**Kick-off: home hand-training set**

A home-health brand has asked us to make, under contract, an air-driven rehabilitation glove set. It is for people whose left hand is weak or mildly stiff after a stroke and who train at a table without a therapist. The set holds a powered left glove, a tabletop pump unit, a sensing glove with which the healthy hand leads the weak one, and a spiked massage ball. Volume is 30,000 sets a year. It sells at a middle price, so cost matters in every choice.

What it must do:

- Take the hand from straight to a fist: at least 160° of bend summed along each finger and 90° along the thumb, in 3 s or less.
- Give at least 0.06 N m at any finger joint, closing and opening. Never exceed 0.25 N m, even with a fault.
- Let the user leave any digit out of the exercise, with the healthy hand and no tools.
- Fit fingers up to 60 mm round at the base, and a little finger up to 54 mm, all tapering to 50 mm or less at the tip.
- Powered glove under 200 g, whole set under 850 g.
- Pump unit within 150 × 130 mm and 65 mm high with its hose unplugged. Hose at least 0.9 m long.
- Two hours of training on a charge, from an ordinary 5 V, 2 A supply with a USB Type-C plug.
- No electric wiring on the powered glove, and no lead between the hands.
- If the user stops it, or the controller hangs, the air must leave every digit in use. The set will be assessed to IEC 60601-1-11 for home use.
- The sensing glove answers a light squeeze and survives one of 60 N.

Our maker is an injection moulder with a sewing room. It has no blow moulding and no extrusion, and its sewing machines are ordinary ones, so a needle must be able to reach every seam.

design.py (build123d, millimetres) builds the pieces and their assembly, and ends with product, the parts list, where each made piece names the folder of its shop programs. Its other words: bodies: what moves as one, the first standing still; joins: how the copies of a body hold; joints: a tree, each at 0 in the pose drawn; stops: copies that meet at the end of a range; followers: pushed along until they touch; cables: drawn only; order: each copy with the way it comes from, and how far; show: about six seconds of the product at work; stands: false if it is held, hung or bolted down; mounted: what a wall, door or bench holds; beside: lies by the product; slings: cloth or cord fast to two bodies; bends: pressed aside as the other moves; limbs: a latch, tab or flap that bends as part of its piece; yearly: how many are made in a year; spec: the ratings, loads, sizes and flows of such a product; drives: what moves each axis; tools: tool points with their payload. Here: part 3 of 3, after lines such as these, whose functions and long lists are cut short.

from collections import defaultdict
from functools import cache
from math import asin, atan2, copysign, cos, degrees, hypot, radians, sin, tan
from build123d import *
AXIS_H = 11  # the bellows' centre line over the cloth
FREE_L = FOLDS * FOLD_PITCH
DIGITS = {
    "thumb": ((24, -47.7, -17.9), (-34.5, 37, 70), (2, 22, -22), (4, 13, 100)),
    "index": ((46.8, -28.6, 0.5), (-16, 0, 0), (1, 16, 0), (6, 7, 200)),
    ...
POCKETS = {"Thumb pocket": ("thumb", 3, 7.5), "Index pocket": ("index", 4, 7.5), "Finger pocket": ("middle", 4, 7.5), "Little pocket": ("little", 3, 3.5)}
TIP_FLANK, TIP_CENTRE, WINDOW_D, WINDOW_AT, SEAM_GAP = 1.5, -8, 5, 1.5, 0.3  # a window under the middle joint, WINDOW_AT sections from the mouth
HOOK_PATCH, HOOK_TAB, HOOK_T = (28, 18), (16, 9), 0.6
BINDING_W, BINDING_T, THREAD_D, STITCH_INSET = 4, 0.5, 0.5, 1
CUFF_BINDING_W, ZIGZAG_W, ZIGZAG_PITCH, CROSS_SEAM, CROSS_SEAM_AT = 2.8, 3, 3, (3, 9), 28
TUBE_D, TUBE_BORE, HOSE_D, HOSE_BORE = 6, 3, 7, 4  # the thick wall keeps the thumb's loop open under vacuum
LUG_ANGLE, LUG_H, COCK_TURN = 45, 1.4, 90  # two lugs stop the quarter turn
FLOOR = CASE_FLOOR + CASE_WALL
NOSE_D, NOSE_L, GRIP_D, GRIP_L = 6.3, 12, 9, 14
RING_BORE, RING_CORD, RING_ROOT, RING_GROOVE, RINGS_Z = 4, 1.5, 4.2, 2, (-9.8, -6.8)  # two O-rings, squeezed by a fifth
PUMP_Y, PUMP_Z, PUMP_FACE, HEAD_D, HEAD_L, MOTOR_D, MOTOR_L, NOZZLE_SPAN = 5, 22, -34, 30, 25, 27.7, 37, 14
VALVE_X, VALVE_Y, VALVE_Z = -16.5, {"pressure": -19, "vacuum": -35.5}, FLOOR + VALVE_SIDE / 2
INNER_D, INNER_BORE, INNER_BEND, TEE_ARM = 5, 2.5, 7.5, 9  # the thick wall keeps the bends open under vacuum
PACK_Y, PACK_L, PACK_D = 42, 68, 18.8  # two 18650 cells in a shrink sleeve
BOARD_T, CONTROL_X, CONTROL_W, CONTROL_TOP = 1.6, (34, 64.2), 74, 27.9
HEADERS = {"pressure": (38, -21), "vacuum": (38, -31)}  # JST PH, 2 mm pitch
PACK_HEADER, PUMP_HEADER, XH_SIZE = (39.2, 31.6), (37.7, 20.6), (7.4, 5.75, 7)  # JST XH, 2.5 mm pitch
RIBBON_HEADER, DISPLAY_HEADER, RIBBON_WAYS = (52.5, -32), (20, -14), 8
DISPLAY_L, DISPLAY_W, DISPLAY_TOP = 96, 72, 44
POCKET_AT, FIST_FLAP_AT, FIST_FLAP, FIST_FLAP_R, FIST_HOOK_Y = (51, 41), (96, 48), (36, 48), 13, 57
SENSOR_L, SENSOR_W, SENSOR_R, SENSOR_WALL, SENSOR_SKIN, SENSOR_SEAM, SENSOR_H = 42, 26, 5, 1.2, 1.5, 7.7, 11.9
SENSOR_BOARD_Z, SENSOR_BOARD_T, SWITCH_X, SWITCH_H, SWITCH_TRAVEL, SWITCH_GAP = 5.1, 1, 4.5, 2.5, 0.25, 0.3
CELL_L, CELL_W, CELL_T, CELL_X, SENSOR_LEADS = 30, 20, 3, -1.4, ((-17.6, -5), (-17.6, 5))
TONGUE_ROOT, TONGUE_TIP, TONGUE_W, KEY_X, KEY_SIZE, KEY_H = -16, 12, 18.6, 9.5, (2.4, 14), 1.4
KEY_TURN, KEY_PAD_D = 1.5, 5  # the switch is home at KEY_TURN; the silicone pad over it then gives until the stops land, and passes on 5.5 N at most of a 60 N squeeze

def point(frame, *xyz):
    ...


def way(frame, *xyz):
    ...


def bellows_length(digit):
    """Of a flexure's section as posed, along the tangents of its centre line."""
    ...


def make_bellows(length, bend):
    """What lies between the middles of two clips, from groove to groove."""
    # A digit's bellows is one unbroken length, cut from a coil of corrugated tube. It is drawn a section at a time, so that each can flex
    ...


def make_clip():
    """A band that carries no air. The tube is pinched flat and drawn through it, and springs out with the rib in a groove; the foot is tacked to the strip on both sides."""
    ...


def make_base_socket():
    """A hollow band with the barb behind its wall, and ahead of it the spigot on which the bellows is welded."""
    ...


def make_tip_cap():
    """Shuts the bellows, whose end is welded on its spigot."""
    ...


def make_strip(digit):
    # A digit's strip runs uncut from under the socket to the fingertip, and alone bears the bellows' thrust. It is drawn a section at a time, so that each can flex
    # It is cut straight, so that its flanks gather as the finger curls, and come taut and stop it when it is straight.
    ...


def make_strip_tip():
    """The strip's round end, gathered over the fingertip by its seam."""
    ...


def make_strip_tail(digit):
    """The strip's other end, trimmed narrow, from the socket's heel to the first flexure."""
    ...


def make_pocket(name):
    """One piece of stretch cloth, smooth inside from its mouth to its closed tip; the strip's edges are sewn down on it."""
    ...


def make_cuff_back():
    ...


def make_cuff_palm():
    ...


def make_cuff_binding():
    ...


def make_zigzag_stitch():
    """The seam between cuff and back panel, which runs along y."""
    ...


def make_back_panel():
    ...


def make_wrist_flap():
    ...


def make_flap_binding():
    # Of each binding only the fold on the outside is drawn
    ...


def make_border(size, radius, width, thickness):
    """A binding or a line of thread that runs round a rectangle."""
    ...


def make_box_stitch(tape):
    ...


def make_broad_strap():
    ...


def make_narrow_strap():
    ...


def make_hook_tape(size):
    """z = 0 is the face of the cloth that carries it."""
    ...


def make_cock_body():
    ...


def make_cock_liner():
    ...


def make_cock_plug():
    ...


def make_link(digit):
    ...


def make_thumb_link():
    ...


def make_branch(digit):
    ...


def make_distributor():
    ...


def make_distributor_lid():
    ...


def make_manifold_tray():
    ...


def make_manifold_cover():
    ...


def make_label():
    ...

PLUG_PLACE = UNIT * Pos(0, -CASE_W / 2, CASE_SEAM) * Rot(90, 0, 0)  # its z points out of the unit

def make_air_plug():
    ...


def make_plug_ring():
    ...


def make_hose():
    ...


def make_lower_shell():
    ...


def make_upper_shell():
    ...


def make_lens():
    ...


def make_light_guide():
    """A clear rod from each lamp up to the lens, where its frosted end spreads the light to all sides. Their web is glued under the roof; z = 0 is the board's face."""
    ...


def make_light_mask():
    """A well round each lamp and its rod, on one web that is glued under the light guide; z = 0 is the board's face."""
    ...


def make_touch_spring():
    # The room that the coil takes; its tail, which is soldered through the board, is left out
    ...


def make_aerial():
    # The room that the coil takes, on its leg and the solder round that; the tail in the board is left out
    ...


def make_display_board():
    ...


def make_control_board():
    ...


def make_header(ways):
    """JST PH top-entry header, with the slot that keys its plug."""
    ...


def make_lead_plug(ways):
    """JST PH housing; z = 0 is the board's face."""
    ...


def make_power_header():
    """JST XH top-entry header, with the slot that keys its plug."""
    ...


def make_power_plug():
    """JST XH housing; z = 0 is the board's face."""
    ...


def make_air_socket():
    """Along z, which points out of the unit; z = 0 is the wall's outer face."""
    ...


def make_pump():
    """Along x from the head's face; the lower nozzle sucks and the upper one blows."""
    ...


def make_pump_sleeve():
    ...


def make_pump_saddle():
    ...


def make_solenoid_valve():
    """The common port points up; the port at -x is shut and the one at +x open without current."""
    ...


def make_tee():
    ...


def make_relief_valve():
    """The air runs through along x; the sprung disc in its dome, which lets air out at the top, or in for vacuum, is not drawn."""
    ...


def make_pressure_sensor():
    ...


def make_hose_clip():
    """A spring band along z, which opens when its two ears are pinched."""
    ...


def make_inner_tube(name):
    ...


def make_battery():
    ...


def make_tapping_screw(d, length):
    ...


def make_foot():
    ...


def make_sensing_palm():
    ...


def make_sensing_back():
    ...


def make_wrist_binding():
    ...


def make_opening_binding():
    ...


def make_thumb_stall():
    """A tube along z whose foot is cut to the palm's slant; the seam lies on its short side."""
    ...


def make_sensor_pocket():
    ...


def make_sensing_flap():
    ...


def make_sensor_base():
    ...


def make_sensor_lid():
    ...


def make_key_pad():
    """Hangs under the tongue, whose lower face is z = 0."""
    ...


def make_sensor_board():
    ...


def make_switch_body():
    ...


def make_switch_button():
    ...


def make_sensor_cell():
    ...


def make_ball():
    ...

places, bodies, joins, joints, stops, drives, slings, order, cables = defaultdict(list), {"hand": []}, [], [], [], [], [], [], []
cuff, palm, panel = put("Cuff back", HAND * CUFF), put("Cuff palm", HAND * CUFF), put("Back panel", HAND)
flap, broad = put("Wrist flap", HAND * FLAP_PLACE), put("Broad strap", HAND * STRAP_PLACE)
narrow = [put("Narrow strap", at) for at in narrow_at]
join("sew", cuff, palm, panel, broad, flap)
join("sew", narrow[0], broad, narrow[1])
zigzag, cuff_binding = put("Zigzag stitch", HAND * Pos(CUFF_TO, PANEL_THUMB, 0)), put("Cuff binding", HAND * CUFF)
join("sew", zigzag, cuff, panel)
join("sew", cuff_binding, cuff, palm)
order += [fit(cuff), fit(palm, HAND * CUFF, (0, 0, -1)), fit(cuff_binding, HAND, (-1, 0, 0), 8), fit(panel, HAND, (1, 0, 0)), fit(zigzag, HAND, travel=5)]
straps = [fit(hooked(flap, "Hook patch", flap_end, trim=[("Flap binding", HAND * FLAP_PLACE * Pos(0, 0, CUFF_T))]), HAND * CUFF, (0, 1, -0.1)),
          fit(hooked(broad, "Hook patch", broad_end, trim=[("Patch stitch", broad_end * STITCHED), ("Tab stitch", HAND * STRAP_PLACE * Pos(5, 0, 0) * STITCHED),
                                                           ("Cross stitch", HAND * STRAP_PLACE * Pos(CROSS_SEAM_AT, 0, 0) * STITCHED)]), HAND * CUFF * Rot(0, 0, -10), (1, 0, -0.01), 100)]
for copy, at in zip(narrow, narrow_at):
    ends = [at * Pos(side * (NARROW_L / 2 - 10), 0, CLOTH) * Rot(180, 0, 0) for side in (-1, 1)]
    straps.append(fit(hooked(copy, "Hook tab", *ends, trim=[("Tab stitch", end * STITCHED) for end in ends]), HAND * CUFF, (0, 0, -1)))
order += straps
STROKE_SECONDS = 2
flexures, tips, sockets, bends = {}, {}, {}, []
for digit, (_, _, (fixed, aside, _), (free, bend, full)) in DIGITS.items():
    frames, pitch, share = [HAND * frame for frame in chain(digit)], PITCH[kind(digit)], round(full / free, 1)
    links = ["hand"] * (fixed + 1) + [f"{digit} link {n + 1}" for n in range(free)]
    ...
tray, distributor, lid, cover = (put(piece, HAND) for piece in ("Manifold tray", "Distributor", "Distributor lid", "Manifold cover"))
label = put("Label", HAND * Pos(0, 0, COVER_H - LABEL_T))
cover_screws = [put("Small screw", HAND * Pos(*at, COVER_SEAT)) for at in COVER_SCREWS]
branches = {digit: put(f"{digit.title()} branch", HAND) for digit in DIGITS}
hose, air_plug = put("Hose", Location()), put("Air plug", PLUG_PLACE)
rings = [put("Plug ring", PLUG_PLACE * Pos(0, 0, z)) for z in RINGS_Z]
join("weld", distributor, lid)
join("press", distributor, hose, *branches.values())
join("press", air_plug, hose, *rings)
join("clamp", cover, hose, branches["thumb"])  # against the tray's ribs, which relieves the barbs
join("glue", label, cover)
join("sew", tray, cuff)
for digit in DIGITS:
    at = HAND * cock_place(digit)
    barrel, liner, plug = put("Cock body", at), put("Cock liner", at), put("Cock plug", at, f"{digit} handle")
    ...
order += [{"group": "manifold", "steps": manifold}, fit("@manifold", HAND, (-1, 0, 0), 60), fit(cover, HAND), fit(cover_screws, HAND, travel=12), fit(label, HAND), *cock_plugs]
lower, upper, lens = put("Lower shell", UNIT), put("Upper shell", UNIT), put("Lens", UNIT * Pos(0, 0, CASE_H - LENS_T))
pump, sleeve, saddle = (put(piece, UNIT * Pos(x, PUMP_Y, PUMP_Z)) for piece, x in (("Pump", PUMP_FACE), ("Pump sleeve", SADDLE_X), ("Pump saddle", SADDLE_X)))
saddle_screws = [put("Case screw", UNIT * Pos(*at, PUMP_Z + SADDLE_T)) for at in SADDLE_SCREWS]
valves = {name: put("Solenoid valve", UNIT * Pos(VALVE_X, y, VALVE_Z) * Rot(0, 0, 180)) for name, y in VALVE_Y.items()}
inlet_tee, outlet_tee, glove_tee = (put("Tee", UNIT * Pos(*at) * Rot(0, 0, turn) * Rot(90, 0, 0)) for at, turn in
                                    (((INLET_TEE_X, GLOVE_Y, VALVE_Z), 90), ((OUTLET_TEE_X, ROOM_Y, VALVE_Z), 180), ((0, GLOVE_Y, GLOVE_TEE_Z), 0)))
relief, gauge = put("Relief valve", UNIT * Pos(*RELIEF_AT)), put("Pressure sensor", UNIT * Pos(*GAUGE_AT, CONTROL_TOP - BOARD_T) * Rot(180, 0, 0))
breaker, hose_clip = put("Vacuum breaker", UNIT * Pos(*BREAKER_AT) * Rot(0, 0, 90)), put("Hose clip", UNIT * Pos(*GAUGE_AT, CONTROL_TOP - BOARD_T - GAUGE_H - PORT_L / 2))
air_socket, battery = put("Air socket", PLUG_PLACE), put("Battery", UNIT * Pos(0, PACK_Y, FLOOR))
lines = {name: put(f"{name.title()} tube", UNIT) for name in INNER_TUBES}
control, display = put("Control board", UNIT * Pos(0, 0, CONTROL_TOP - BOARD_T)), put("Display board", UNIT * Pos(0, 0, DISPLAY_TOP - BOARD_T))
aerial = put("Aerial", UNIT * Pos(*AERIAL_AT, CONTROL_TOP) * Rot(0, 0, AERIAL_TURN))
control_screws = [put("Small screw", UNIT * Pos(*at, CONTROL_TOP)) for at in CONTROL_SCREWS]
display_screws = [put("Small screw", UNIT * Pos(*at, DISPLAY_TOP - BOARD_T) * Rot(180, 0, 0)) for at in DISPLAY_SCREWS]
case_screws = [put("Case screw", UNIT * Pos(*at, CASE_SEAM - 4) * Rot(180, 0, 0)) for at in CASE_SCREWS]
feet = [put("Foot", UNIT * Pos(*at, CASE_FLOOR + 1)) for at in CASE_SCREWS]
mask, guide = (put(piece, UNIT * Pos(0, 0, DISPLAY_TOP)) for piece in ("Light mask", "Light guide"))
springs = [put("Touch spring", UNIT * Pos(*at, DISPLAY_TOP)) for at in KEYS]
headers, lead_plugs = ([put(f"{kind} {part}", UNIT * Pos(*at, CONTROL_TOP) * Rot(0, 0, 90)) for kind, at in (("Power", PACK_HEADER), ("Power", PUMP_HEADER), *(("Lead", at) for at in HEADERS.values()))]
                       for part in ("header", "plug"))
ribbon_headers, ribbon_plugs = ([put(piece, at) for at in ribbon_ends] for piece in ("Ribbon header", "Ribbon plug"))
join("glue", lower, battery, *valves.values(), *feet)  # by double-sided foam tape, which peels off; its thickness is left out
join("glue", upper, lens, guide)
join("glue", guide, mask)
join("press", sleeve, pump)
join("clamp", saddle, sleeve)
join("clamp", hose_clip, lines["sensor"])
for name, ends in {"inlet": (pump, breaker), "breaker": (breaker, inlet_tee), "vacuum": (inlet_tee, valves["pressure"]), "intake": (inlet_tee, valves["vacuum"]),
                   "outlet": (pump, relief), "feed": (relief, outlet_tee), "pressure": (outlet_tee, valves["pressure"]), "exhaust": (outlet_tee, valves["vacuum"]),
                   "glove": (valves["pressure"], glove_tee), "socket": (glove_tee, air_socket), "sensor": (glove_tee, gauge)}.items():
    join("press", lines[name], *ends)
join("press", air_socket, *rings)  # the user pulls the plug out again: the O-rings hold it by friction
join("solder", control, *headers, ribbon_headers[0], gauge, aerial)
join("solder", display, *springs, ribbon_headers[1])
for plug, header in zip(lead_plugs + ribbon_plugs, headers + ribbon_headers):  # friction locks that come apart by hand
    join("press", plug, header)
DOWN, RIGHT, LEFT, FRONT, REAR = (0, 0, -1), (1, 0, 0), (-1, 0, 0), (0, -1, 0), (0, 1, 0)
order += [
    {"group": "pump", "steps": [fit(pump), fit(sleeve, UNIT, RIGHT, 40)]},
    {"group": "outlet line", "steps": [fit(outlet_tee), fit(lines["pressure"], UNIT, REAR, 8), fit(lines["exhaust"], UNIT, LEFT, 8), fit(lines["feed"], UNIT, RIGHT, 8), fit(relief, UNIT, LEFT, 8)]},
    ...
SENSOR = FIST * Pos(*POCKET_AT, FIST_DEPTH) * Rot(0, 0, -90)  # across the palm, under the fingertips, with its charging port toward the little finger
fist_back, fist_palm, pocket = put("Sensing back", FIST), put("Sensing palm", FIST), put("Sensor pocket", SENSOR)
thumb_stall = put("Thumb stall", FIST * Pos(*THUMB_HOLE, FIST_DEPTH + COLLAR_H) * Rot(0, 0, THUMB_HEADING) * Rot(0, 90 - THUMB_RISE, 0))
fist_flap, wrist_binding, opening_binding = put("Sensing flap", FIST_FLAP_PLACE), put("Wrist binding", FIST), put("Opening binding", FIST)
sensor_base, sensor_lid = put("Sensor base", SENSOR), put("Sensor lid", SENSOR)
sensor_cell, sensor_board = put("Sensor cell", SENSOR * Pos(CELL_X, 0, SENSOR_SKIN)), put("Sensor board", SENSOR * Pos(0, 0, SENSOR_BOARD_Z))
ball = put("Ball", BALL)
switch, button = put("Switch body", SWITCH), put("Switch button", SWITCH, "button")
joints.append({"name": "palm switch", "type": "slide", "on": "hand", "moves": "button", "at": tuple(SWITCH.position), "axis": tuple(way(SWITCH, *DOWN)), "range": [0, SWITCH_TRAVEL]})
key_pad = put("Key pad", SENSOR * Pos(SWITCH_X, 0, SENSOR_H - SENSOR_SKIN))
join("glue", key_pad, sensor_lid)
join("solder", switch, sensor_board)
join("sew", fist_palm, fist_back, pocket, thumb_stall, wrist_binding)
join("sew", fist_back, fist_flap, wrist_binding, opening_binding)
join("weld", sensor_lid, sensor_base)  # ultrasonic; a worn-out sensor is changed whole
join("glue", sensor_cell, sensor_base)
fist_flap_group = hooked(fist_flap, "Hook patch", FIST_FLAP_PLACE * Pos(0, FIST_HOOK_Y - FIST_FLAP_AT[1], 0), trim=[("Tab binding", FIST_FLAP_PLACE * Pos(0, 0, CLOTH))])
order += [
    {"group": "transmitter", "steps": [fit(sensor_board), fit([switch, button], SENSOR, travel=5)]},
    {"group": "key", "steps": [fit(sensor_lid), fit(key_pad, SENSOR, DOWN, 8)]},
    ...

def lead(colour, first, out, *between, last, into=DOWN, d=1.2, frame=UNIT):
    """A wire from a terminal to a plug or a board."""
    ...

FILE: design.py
# Supply. USB 5 V, 2 A feeds only the 1 A charger, and locks the pump out. The pack gives 3.7 V, 5.2 Ah and 4 A through its own protection board, which also reads its thermistor.
# Pack, 2.25 A and 2.85 A at the pump's start: 22 AWG pair to the 3 A plug BT1, then the slow 3 A fuse F1. Pump, 1.9 A and 2.5 A as it is ramped up: 22 AWG pair to the 3 A plug J3, MOSFETs Q1 and Q4.
# Solenoid valves, 0.25 A, one at a time: pairs to J4 and J5, MOSFETs Q2 and Q3. Display and touch keys, 90 mA: eight-way ribbon to J6, with a loop that lets the top be laid aside.
# Each level is a pressure, up to +87 and -71 kPa: the sensor U5 ends the stroke, however many cocks are open. The shunt R12 stops a stalled pump after 0.5 s.
# Should the sensor fail, the relief valve opens at +125 kPa and the vacuum breaker at -82 kPa: past the unit's rated +120 and -80 kPa, and short of what the pump can reach.
# All three drives return through Q5 and Q6, which the timer U6 holds on only while the controller keeps pulsing it and the wire RUN is high.
# The start/pause key is the stop: its own latching chip drives RUN, past controller and bus. Pause, a pulled ribbon, power-off or a hung controller cuts the drives, and the glove vents.
# The sensing glove has its own 3.7 V cell and a 433 MHz link; it sleeps on about 5 uA.
PLUG_TOP, UP = CONTROL_TOP + 8, (0, 0, 1)
for colour, side in (("red", -1), ("black", 1)):
    plug_at = {name: (x, y + side, PLUG_TOP) for name, (x, y) in HEADERS.items()}
    plug_at |= {name: (x, y + 1.25 * side, CONTROL_TOP + XH_SIZE[2] + 2.8) for name, (x, y) in (("pack", PACK_HEADER), ("pump", PUMP_HEADER))}
    lead(colour, (PACK_L / 2, PACK_Y + side, FLOOR + 1.6 * PACK_D), RIGHT, ((39.5, 38 + side, 40.4 - 0.8 * side), (0, -1, 0.2)), last=plug_at["pack"], d=1.5)
    lead(colour, (PUMP_FACE + HEAD_L + MOTOR_L + 2.5, PUMP_Y + 9 * side, PUMP_Z + 1.4), UP, ((32, 14 + 3 * side, 39), (0.4, 0.7, 0.5)), last=plug_at["pump"], d=1.5)
    for name, lane in (("pressure", -24), ("vacuum", -33)):
        lead(colour, (VALVE_X - 14, VALVE_Y[name] + 2 * side, VALVE_Z + 5), UP, ((-20, VALVE_Y[name] + side, 38.5), RIGHT), ((30, lane + side, 40), RIGHT), last=plug_at[name])
    lead(colour, (CELL_X - CELL_L / 2, 0.8 * side, SENSOR_SKIN + 1), (-0.8, side, 0), last=(*SENSOR_LEADS[side > 0], SENSOR_BOARD_Z), into=UP, d=0.6, frame=SENSOR)
for pin in range(1 - RIBBON_WAYS, RIBBON_WAYS, 2):
    lead("white", (DISPLAY_HEADER[0] + pin, DISPLAY_HEADER[1], DISPLAY_TOP - BOARD_T - 8), DOWN, ((29 + 0.7 * pin, -13.5 + 0.3 * pin, 31.5), (1, 0, 0.4)),
         *(((52 + pin / 2, y, z), heading) for y, z, heading in ((2, 33, (0, 1, 0)), (18, 36.7, UP), (0, 40.4, (0, -1, 0)), (-22, 40.4, (0, -1, 0)))), last=(RIBBON_HEADER[0] + pin, RIBBON_HEADER[1], PLUG_TOP), d=0.9)


def curl(amount, *digits):
    """Joint values that bend each named digit to that share of its full bend."""
    return {name: round(amount * share - bend, 1) for digit in digits for name, bend, share in flexures[digit]}


def made(material, finish, *names):
    return {name: {"folder": name.lower().replace(" ", "_"), "material": material, "finish": finish} for name in names}


def bought(what, material, finish, *names, **more):
    return {name: {"bought": what, "material": material, "finish": finish, **more} for name in names}


def named(*words):
    return [name for name in places if any(word in name for word in words)]


BLACK, WHITE = "#1b1b1e plastic", "#f2f2f2 plastic"
pieces = {
    **made("TPE", "white rubber", "Cock liner"),  # 85 Shore A, greased
    **made("fabric", "#f58a1f fabric", "Back panel", *POCKETS, *named(" strap")),
    **made("fabric", "#161618 fabric", "Wrist flap", "Sensor pocket", *named("Cuff", "Sensing", " stall")),
    **made("PP", BLACK, "Clip", "Base socket", "Tip cap"),
    **made("acetal (POM)", WHITE, "Cock body", "Cock plug"),
    **made("acetal (POM)", BLACK, "Air plug", "Air socket"),
    **made("ABS", BLACK, "Manifold tray", "Manifold cover", "Distributor", "Distributor lid", "Light mask", "Pump saddle", "Sensor base", "Sensor lid"),
    **made("PC", "#121214 plastic", "Label"),
    **made("ABS", "#f2b610 plastic", "Upper shell"),
    **made("ABS", "#4a4850 plastic", "Lower shell"),
    **made("acrylic", "#2c2a32 plastic", "Lens"),  # smoked: only what is lit shows
    **made("acrylic", "clear", "Light guide"),
    **made("foam", "grey foam", "Pump sleeve"),
    **made("spring steel", "nickel", "Touch spring"),
    **made("FR4", "green", *named(" board")),
    **bought("corrugated tube 9.8 x 15.8, pitch 2.6, TPE 80 Shore A on a PP base, by the metre: one length a digit", "TPE", "#141416 rubber", *named("Bellows")),
    **bought("polyester webbing 38 x 1, by the metre: one length a digit", "fabric", "#f58a1f fabric", *named("Strip", " strip ")),
    **bought("spiked massage ball, 65 mm, inflated soft PVC", "PVC", "#2fd0d4 rubber", "Ball"),
    **bought("silicone tube 3 x 6, 60 Shore A, cut to length", "silicone", "#19191b rubber", *named(" branch", " link"), tube=TUBE_D),
    **bought("silicone tube 2.5 x 5, 60 Shore A, cut to length", "silicone", "white rubber", *named(" tube"), tube=INNER_D),
    **bought("silicone hose 4 x 7, 60 Shore A, 1.06 m", "silicone", "#222225 rubber", "Hose", tube=HOSE_D),
    **bought("spring band hose clip for 5 mm tube", "spring steel", "zinc steel", "Hose clip", flexible=True),
    **bought("diaphragm air pump with brushed motor 3.7 V 7 W, 6.5 l/min, +150 and -85 kPa, suppression capacitors on its tags", "steel, ABS", "zinc steel", "Pump", grams=110),
    **bought("miniature solenoid air valve 3/2, 3.7 V 0.9 W, for +150 and -85 kPa", "steel, copper, acetal", "#2c49a8 plastic", "Solenoid valve", grams=16),
    **bought("miniature in-line air relief valve, 125 kPa, for 2.5 mm tube", "acetal (POM)", WHITE, "Relief valve", grams=1.2),
    **bought("miniature in-line vacuum relief valve, -82 kPa, for 2.5 mm tube", "acetal (POM)", BLACK, "Vacuum breaker", grams=1.2),
    **bought("pressure sensor XGZP6859D, -100 to 200 kPa, I2C, 3.3 V", "PPS, silicon", BLACK, "Pressure sensor", grams=0.4),
    **bought("helical wire aerial 433 MHz, 4.5 x 22", "copper", "copper", "Aerial", grams=0.5),
    **bought("JST B2B-XH-A header, 3 A", "PA6", WHITE, "Power header", grams=0.3),
    **bought("JST XHP-2 plug, 3 A", "PA6", WHITE, "Power plug", grams=0.2),
    **bought("barbed tee for 2.5 mm tube", "PP", WHITE, "Tee", grams=0.3),
    **bought("lithium-ion pack, two 18650 in parallel, 3.7 V 5.2 Ah, with protection board and thermistor", "lithium-ion cells", "#2a66c8 plastic", "Battery", grams=94),
    **bought("lithium polymer pouch cell 302030, 3.7 V 150 mAh, with protection board and thermistor", "foil pouch, lithium polymer", "silver foil", "Sensor cell", grams=4),
    **bought("tactile push switch PTS810, 4.2 x 3.2 x 2.5, 1.6 N, 50 mA", "PA6, steel", BLACK, "Switch body", "Switch button", grams=0.03),
    **bought("self-adhesive silicone pad 5 x 1.5, 40 Shore A", "silicone", "white rubber", "Key pad"),
    **bought("JST B2B-PH-K header, 2 A", "PA6", WHITE, "Lead header", grams=0.2),
    **bought("JST PHR-2 plug, 2 A", "PA6", WHITE, "Lead plug", grams=0.1),
    **bought("JST B8B-PH-K header, 2 A", "PA6", WHITE, "Ribbon header", grams=0.6),
    **bought("JST PHR-8 plug, 2 A", "PA6", WHITE, "Ribbon plug", grams=0.4),
    **bought("nylon hook tape, cut to size", "fabric", "#161618 fabric", "Hook patch", "Hook tab"),
    **bought("elastic binding tape, cut to length", "fabric", "#2a2a2e fabric", *named(" binding")),
    **bought("polyester sewing thread", "fabric", "#d2700f fabric", *named(" stitch")),
    "Plug ring": {"bought": f"ORING {RING_BORE}x{RING_CORD}"},
    "Case screw": {"bought": "TAPPING 2.9x9.5"},
    "Small screw": {"bought": "TAPPING 2.2x6.5"},
    "Foot": {"bought": "FOOT 10x3"},
}

if __name__ == "__main__":
    def copies(piece, shape):
        return [at * shape for at in places[piece]]

    assembly = Compound(children=[
        *copies("Cuff back", make_cuff_back()),  # Cuff back
        *copies("Cuff palm", make_cuff_palm()),  # Cuff palm
        *copies("Back panel", make_back_panel()),  # Back panel
        *copies("Wrist flap", make_wrist_flap()),  # Wrist flap

        *copies("Broad strap", make_broad_strap()),  # Broad strap
        *copies("Narrow strap", make_narrow_strap()),  # Narrow strap
        *copies("Hook patch", make_hook_tape(HOOK_PATCH)),  # Hook patch
        *copies("Hook tab", make_hook_tape(HOOK_TAB)),  # Hook tab
        *copies("Flap binding", make_flap_binding()),  # Flap binding
        *copies("Patch stitch", make_box_stitch(HOOK_PATCH)),  # Patch stitch
        *copies("Tab stitch", make_box_stitch(HOOK_TAB)),  # Tab stitch
        *copies("Cross stitch", make_border(CROSS_SEAM, 1, THREAD_D, THREAD_D)),  # Cross stitch
        *copies("Zigzag stitch", make_zigzag_stitch()),  # Zigzag stitch
        *copies("Cuff binding", make_cuff_binding()),  # Cuff binding
        *copies("Thumb strip tail", make_strip_tail("thumb")),  # Thumb strip tail
        *copies("Index strip tail", make_strip_tail("index")),  # Index strip tail
        *copies("Middle strip tail", make_strip_tail("middle")),  # Middle strip tail
        *copies("Ring strip tail", make_strip_tail("ring")),  # Ring strip tail
        *copies("Little strip tail", make_strip_tail("little")),  # Little strip tail
        *copies("Strip 7", make_strip("index")),  # Strip 7
        *copies("Strip 13", make_strip("thumb")),  # Strip 13
        *copies("Strip 17", make_strip("middle")),  # Strip 17
        *copies("Strip tip", make_strip_tip()),  # Strip tip
        *copies("Thumb pocket", make_pocket("Thumb pocket")),  # Thumb pocket
        *copies("Index pocket", make_pocket("Index pocket")),  # Index pocket
        *copies("Finger pocket", make_pocket("Finger pocket")),  # Finger pocket
        *copies("Little pocket", make_pocket("Little pocket")),  # Little pocket
        *copies("Base socket", make_base_socket()),  # Base socket
        *copies("Clip", make_clip()),  # Clip
        *copies("Tip cap", make_tip_cap()),  # Tip cap
        *copies("Bellows 0", make_bellows(FREE_L, 0)),  # Bellows 0
        *copies("Bellows 4", make_bellows(FREE_L, 4)),  # Bellows 4
        *copies("Bellows 16", make_bellows(FREE_L, 16)),  # Bellows 16
        *copies("Bellows 22", make_bellows(FREE_L, 22)),  # Bellows 22
        *copies("Bellows 7", make_bellows(bellows_length("index"), 7)),  # Bellows 7
        *copies("Bellows 13", make_bellows(bellows_length("thumb"), 13)),  # Bellows 13
        *copies("Bellows 17", make_bellows(bellows_length("middle"), 17)),  # Bellows 17
        *copies("Cock body", make_cock_body()),  # Cock body
        *copies("Cock liner", make_cock_liner()),  # Cock liner
        *copies("Cock plug", make_cock_plug()),  # Cock plug
        *copies("Thumb link", make_thumb_link()),  # Thumb link
        *copies("Middle link", make_link("middle")),  # Middle link
        *copies("Short link", make_link("ring")),  # Short link
        *copies("Thumb branch", make_branch("thumb")),  # Thumb branch
        *copies("Index branch", make_branch("index")),  # Index branch
        *copies("Middle branch", make_branch("middle")),  # Middle branch
        *copies("Ring branch", make_branch("ring")),  # Ring branch
        *copies("Little branch", make_branch("little")),  # Little branch
        *copies("Distributor", make_distributor()),  # Distributor
        *copies("Distributor lid", make_distributor_lid()),  # Distributor lid
        *copies("Manifold tray", make_manifold_tray()),  # Manifold tray
        *copies("Manifold cover", make_manifold_cover()),  # Manifold cover
        *copies("Label", make_label()),  # Label
        *copies("Hose", make_hose()),  # Hose
        *copies("Air plug", make_air_plug()),  # Air plug
        *copies("Plug ring", make_plug_ring()),  # Plug ring
        *copies("Lower shell", make_lower_shell()),  # Lower shell
        *copies("Upper shell", make_upper_shell()),  # Upper shell
        *copies("Lens", make_lens()),  # Lens
        *copies("Light mask", make_light_mask()),  # Light mask
        *copies("Light guide", make_light_guide()),  # Light guide
        *copies("Touch spring", make_touch_spring()),  # Touch spring
        *copies("Display board", make_display_board()),  # Display board
        *copies("Control board", make_control_board()),  # Control board
        *copies("Aerial", make_aerial()),  # Aerial
        *copies("Lead header", make_header(2)),  # Lead header
        *copies("Lead plug", make_lead_plug(2)),  # Lead plug
        *copies("Ribbon header", make_header(RIBBON_WAYS)),  # Ribbon header
        *copies("Ribbon plug", make_lead_plug(RIBBON_WAYS)),  # Ribbon plug
        *copies("Air socket", make_air_socket()),  # Air socket
        *copies("Pump", make_pump()),  # Pump
        *copies("Pump sleeve", make_pump_sleeve()),  # Pump sleeve
        *copies("Pump saddle", make_pump_saddle()),  # Pump saddle
        *copies("Solenoid valve", make_solenoid_valve()),  # Solenoid valve
        *copies("Tee", make_tee()),  # Tee
        *copies("Outlet tube", make_inner_tube("outlet")),  # Outlet tube
        *copies("Inlet tube", make_inner_tube("inlet")),  # Inlet tube
        *copies("Breaker tube", make_inner_tube("breaker")),  # Breaker tube
        *copies("Pressure tube", make_inner_tube("pressure")),  # Pressure tube
        *copies("Vacuum tube", make_inner_tube("vacuum")),  # Vacuum tube
        *copies("Socket tube", make_inner_tube("socket")),  # Socket tube
        *copies("Intake tube", make_inner_tube("intake")),  # Intake tube
        *copies("Feed tube", make_inner_tube("feed")),  # Feed tube
        *copies("Exhaust tube", make_inner_tube("exhaust")),  # Exhaust tube
        *copies("Glove tube", make_inner_tube("glove")),  # Glove tube
        *copies("Sensor tube", make_inner_tube("sensor")),  # Sensor tube
        *copies("Relief valve", make_relief_valve()),  # Relief valve
        *copies("Vacuum breaker", make_relief_valve()),  # Vacuum breaker
        *copies("Hose clip", make_hose_clip()),  # Hose clip
        *copies("Pressure sensor", make_pressure_sensor()),  # Pressure sensor
        *copies("Power header", make_power_header()),  # Power header
        *copies("Power plug", make_power_plug()),  # Power plug
        *copies("Battery", make_battery()),  # Battery
        *copies("Case screw", make_tapping_screw(2.9, 9.5)),  # Case screw
        *copies("Small screw", make_tapping_screw(2.2, 6.5)),  # Small screw
        *copies("Foot", make_foot()),  # Foot
        *copies("Sensing back", make_sensing_back()),  # Sensing back
        *copies("Sensing palm", make_sensing_palm()),  # Sensing palm
        *copies("Wrist binding", make_wrist_binding()),  # Wrist binding
        *copies("Tab binding", make_border(FIST_FLAP, FIST_FLAP_R, BINDING_W, BINDING_T)),  # Tab binding
        *copies("Opening binding", make_opening_binding()),  # Opening binding
        *copies("Thumb stall", make_thumb_stall()),  # Thumb stall
        *copies("Sensor pocket", make_sensor_pocket()),  # Sensor pocket
        *copies("Sensing flap", make_sensing_flap()),  # Sensing flap
        *copies("Sensor base", make_sensor_base()),  # Sensor base
        *copies("Sensor lid", make_sensor_lid()),  # Sensor lid
        *copies("Key pad", make_key_pad()),  # Key pad
        *copies("Sensor board", make_sensor_board()),  # Sensor board
        *copies("Switch body", make_switch_body()),  # Switch body
        *copies("Switch button", make_switch_button()),  # Switch button
        *copies("Sensor cell", make_sensor_cell()),  # Sensor cell
        *copies("Ball", make_ball()),  # Ball
    ])

product = {
    "name": "Pneumatic rehabilitation glove set",
    "yearly": 30000,
    "pieces": pieces, "bodies": bodies, "joins": joins, "joints": joints, "stops": stops, "slings": slings, "bends": bends, "drives": drives, "cables": cables, "order": order,
    "limbs": [{"name": "palm key", "of": sensor_lid, "box": [(TONGUE_ROOT, -TONGUE_W / 2 - 0.5, SENSOR_BOARD_Z), (TONGUE_TIP + 0.5, TONGUE_W / 2 + 0.5, SENSOR_H + 2 * KEY_H)],
               "at": tuple(point(SENSOR, TONGUE_ROOT, 0, SENSOR_H - SENSOR_SKIN / 2)), "axis": tuple(way(SENSOR, 0, 1, 0)), "range": [0, KEY_TURN], "with": [key_pad]}],
    "followers": [{"joint": "palm switch", "between": [button, "palm key"], "toward": -1}],
    "tools": [{"on": cap, "at": tuple(point(at, 0, 0, TIP_CENTRE)), "payload_kg": 0.035} for cap, at in tips.values()],
    "show": [
        {"move": curl(0.05, *DIGITS), "seconds": 1},  # vacuum opens the hand
        {"move": {"palm key": KEY_TURN}, "seconds": 0.2},  # the healthy hand closes on the sensor
        {"move": curl(1, *DIGITS), "seconds": STROKE_SECONDS},  # and all five digits follow it to a full fist
        {"move": {"palm key": 0}, "seconds": 0.2},
        {"move": curl(0.2, *DIGITS), "seconds": 1.6},
        {"move": {"index cock": COCK_TURN}, "seconds": 0.4},
        {"move": curl(0.7, "thumb", "middle", "ring", "little"), "seconds": 1},  # the index finger is shut off and stays out
        {"move": {"index cock": 0, **{name: 0 for row in flexures.values() for name, _, _ in row}}, "seconds": 0.6},
    ],
    "stands": False, "mounted": [cuff, fist_back], "beside": [ball],  # nothing is bolted down: the wearer's two hands carry the gloves, and the unit stands on the table
    "spec": {
        "grams": 750,  # pump unit 505, powered glove 170, sensing glove 43; the ball's 32 is an estimate
        "volts": 3.7, "watts": 8.2, "run_hours": 2,
        "loads": [{"in": copy, "bar": 1.5} for copy in (hose, distributor)],  # all that the pump can reach
        "flows": [{"of": "air", "bar": 1.2, "in": tuple(point(PLUG_PLACE, 0, 0, 1 - NOSE_L)), "out": tuple(point(at, -1, 0, AXIS_H)),
                   "open": {f"{digit} cock": 0}, "shut": {f"{digit} cock": COCK_TURN}, "bore": 1.5} for digit, (_, at) in tips.items()],
    },
}
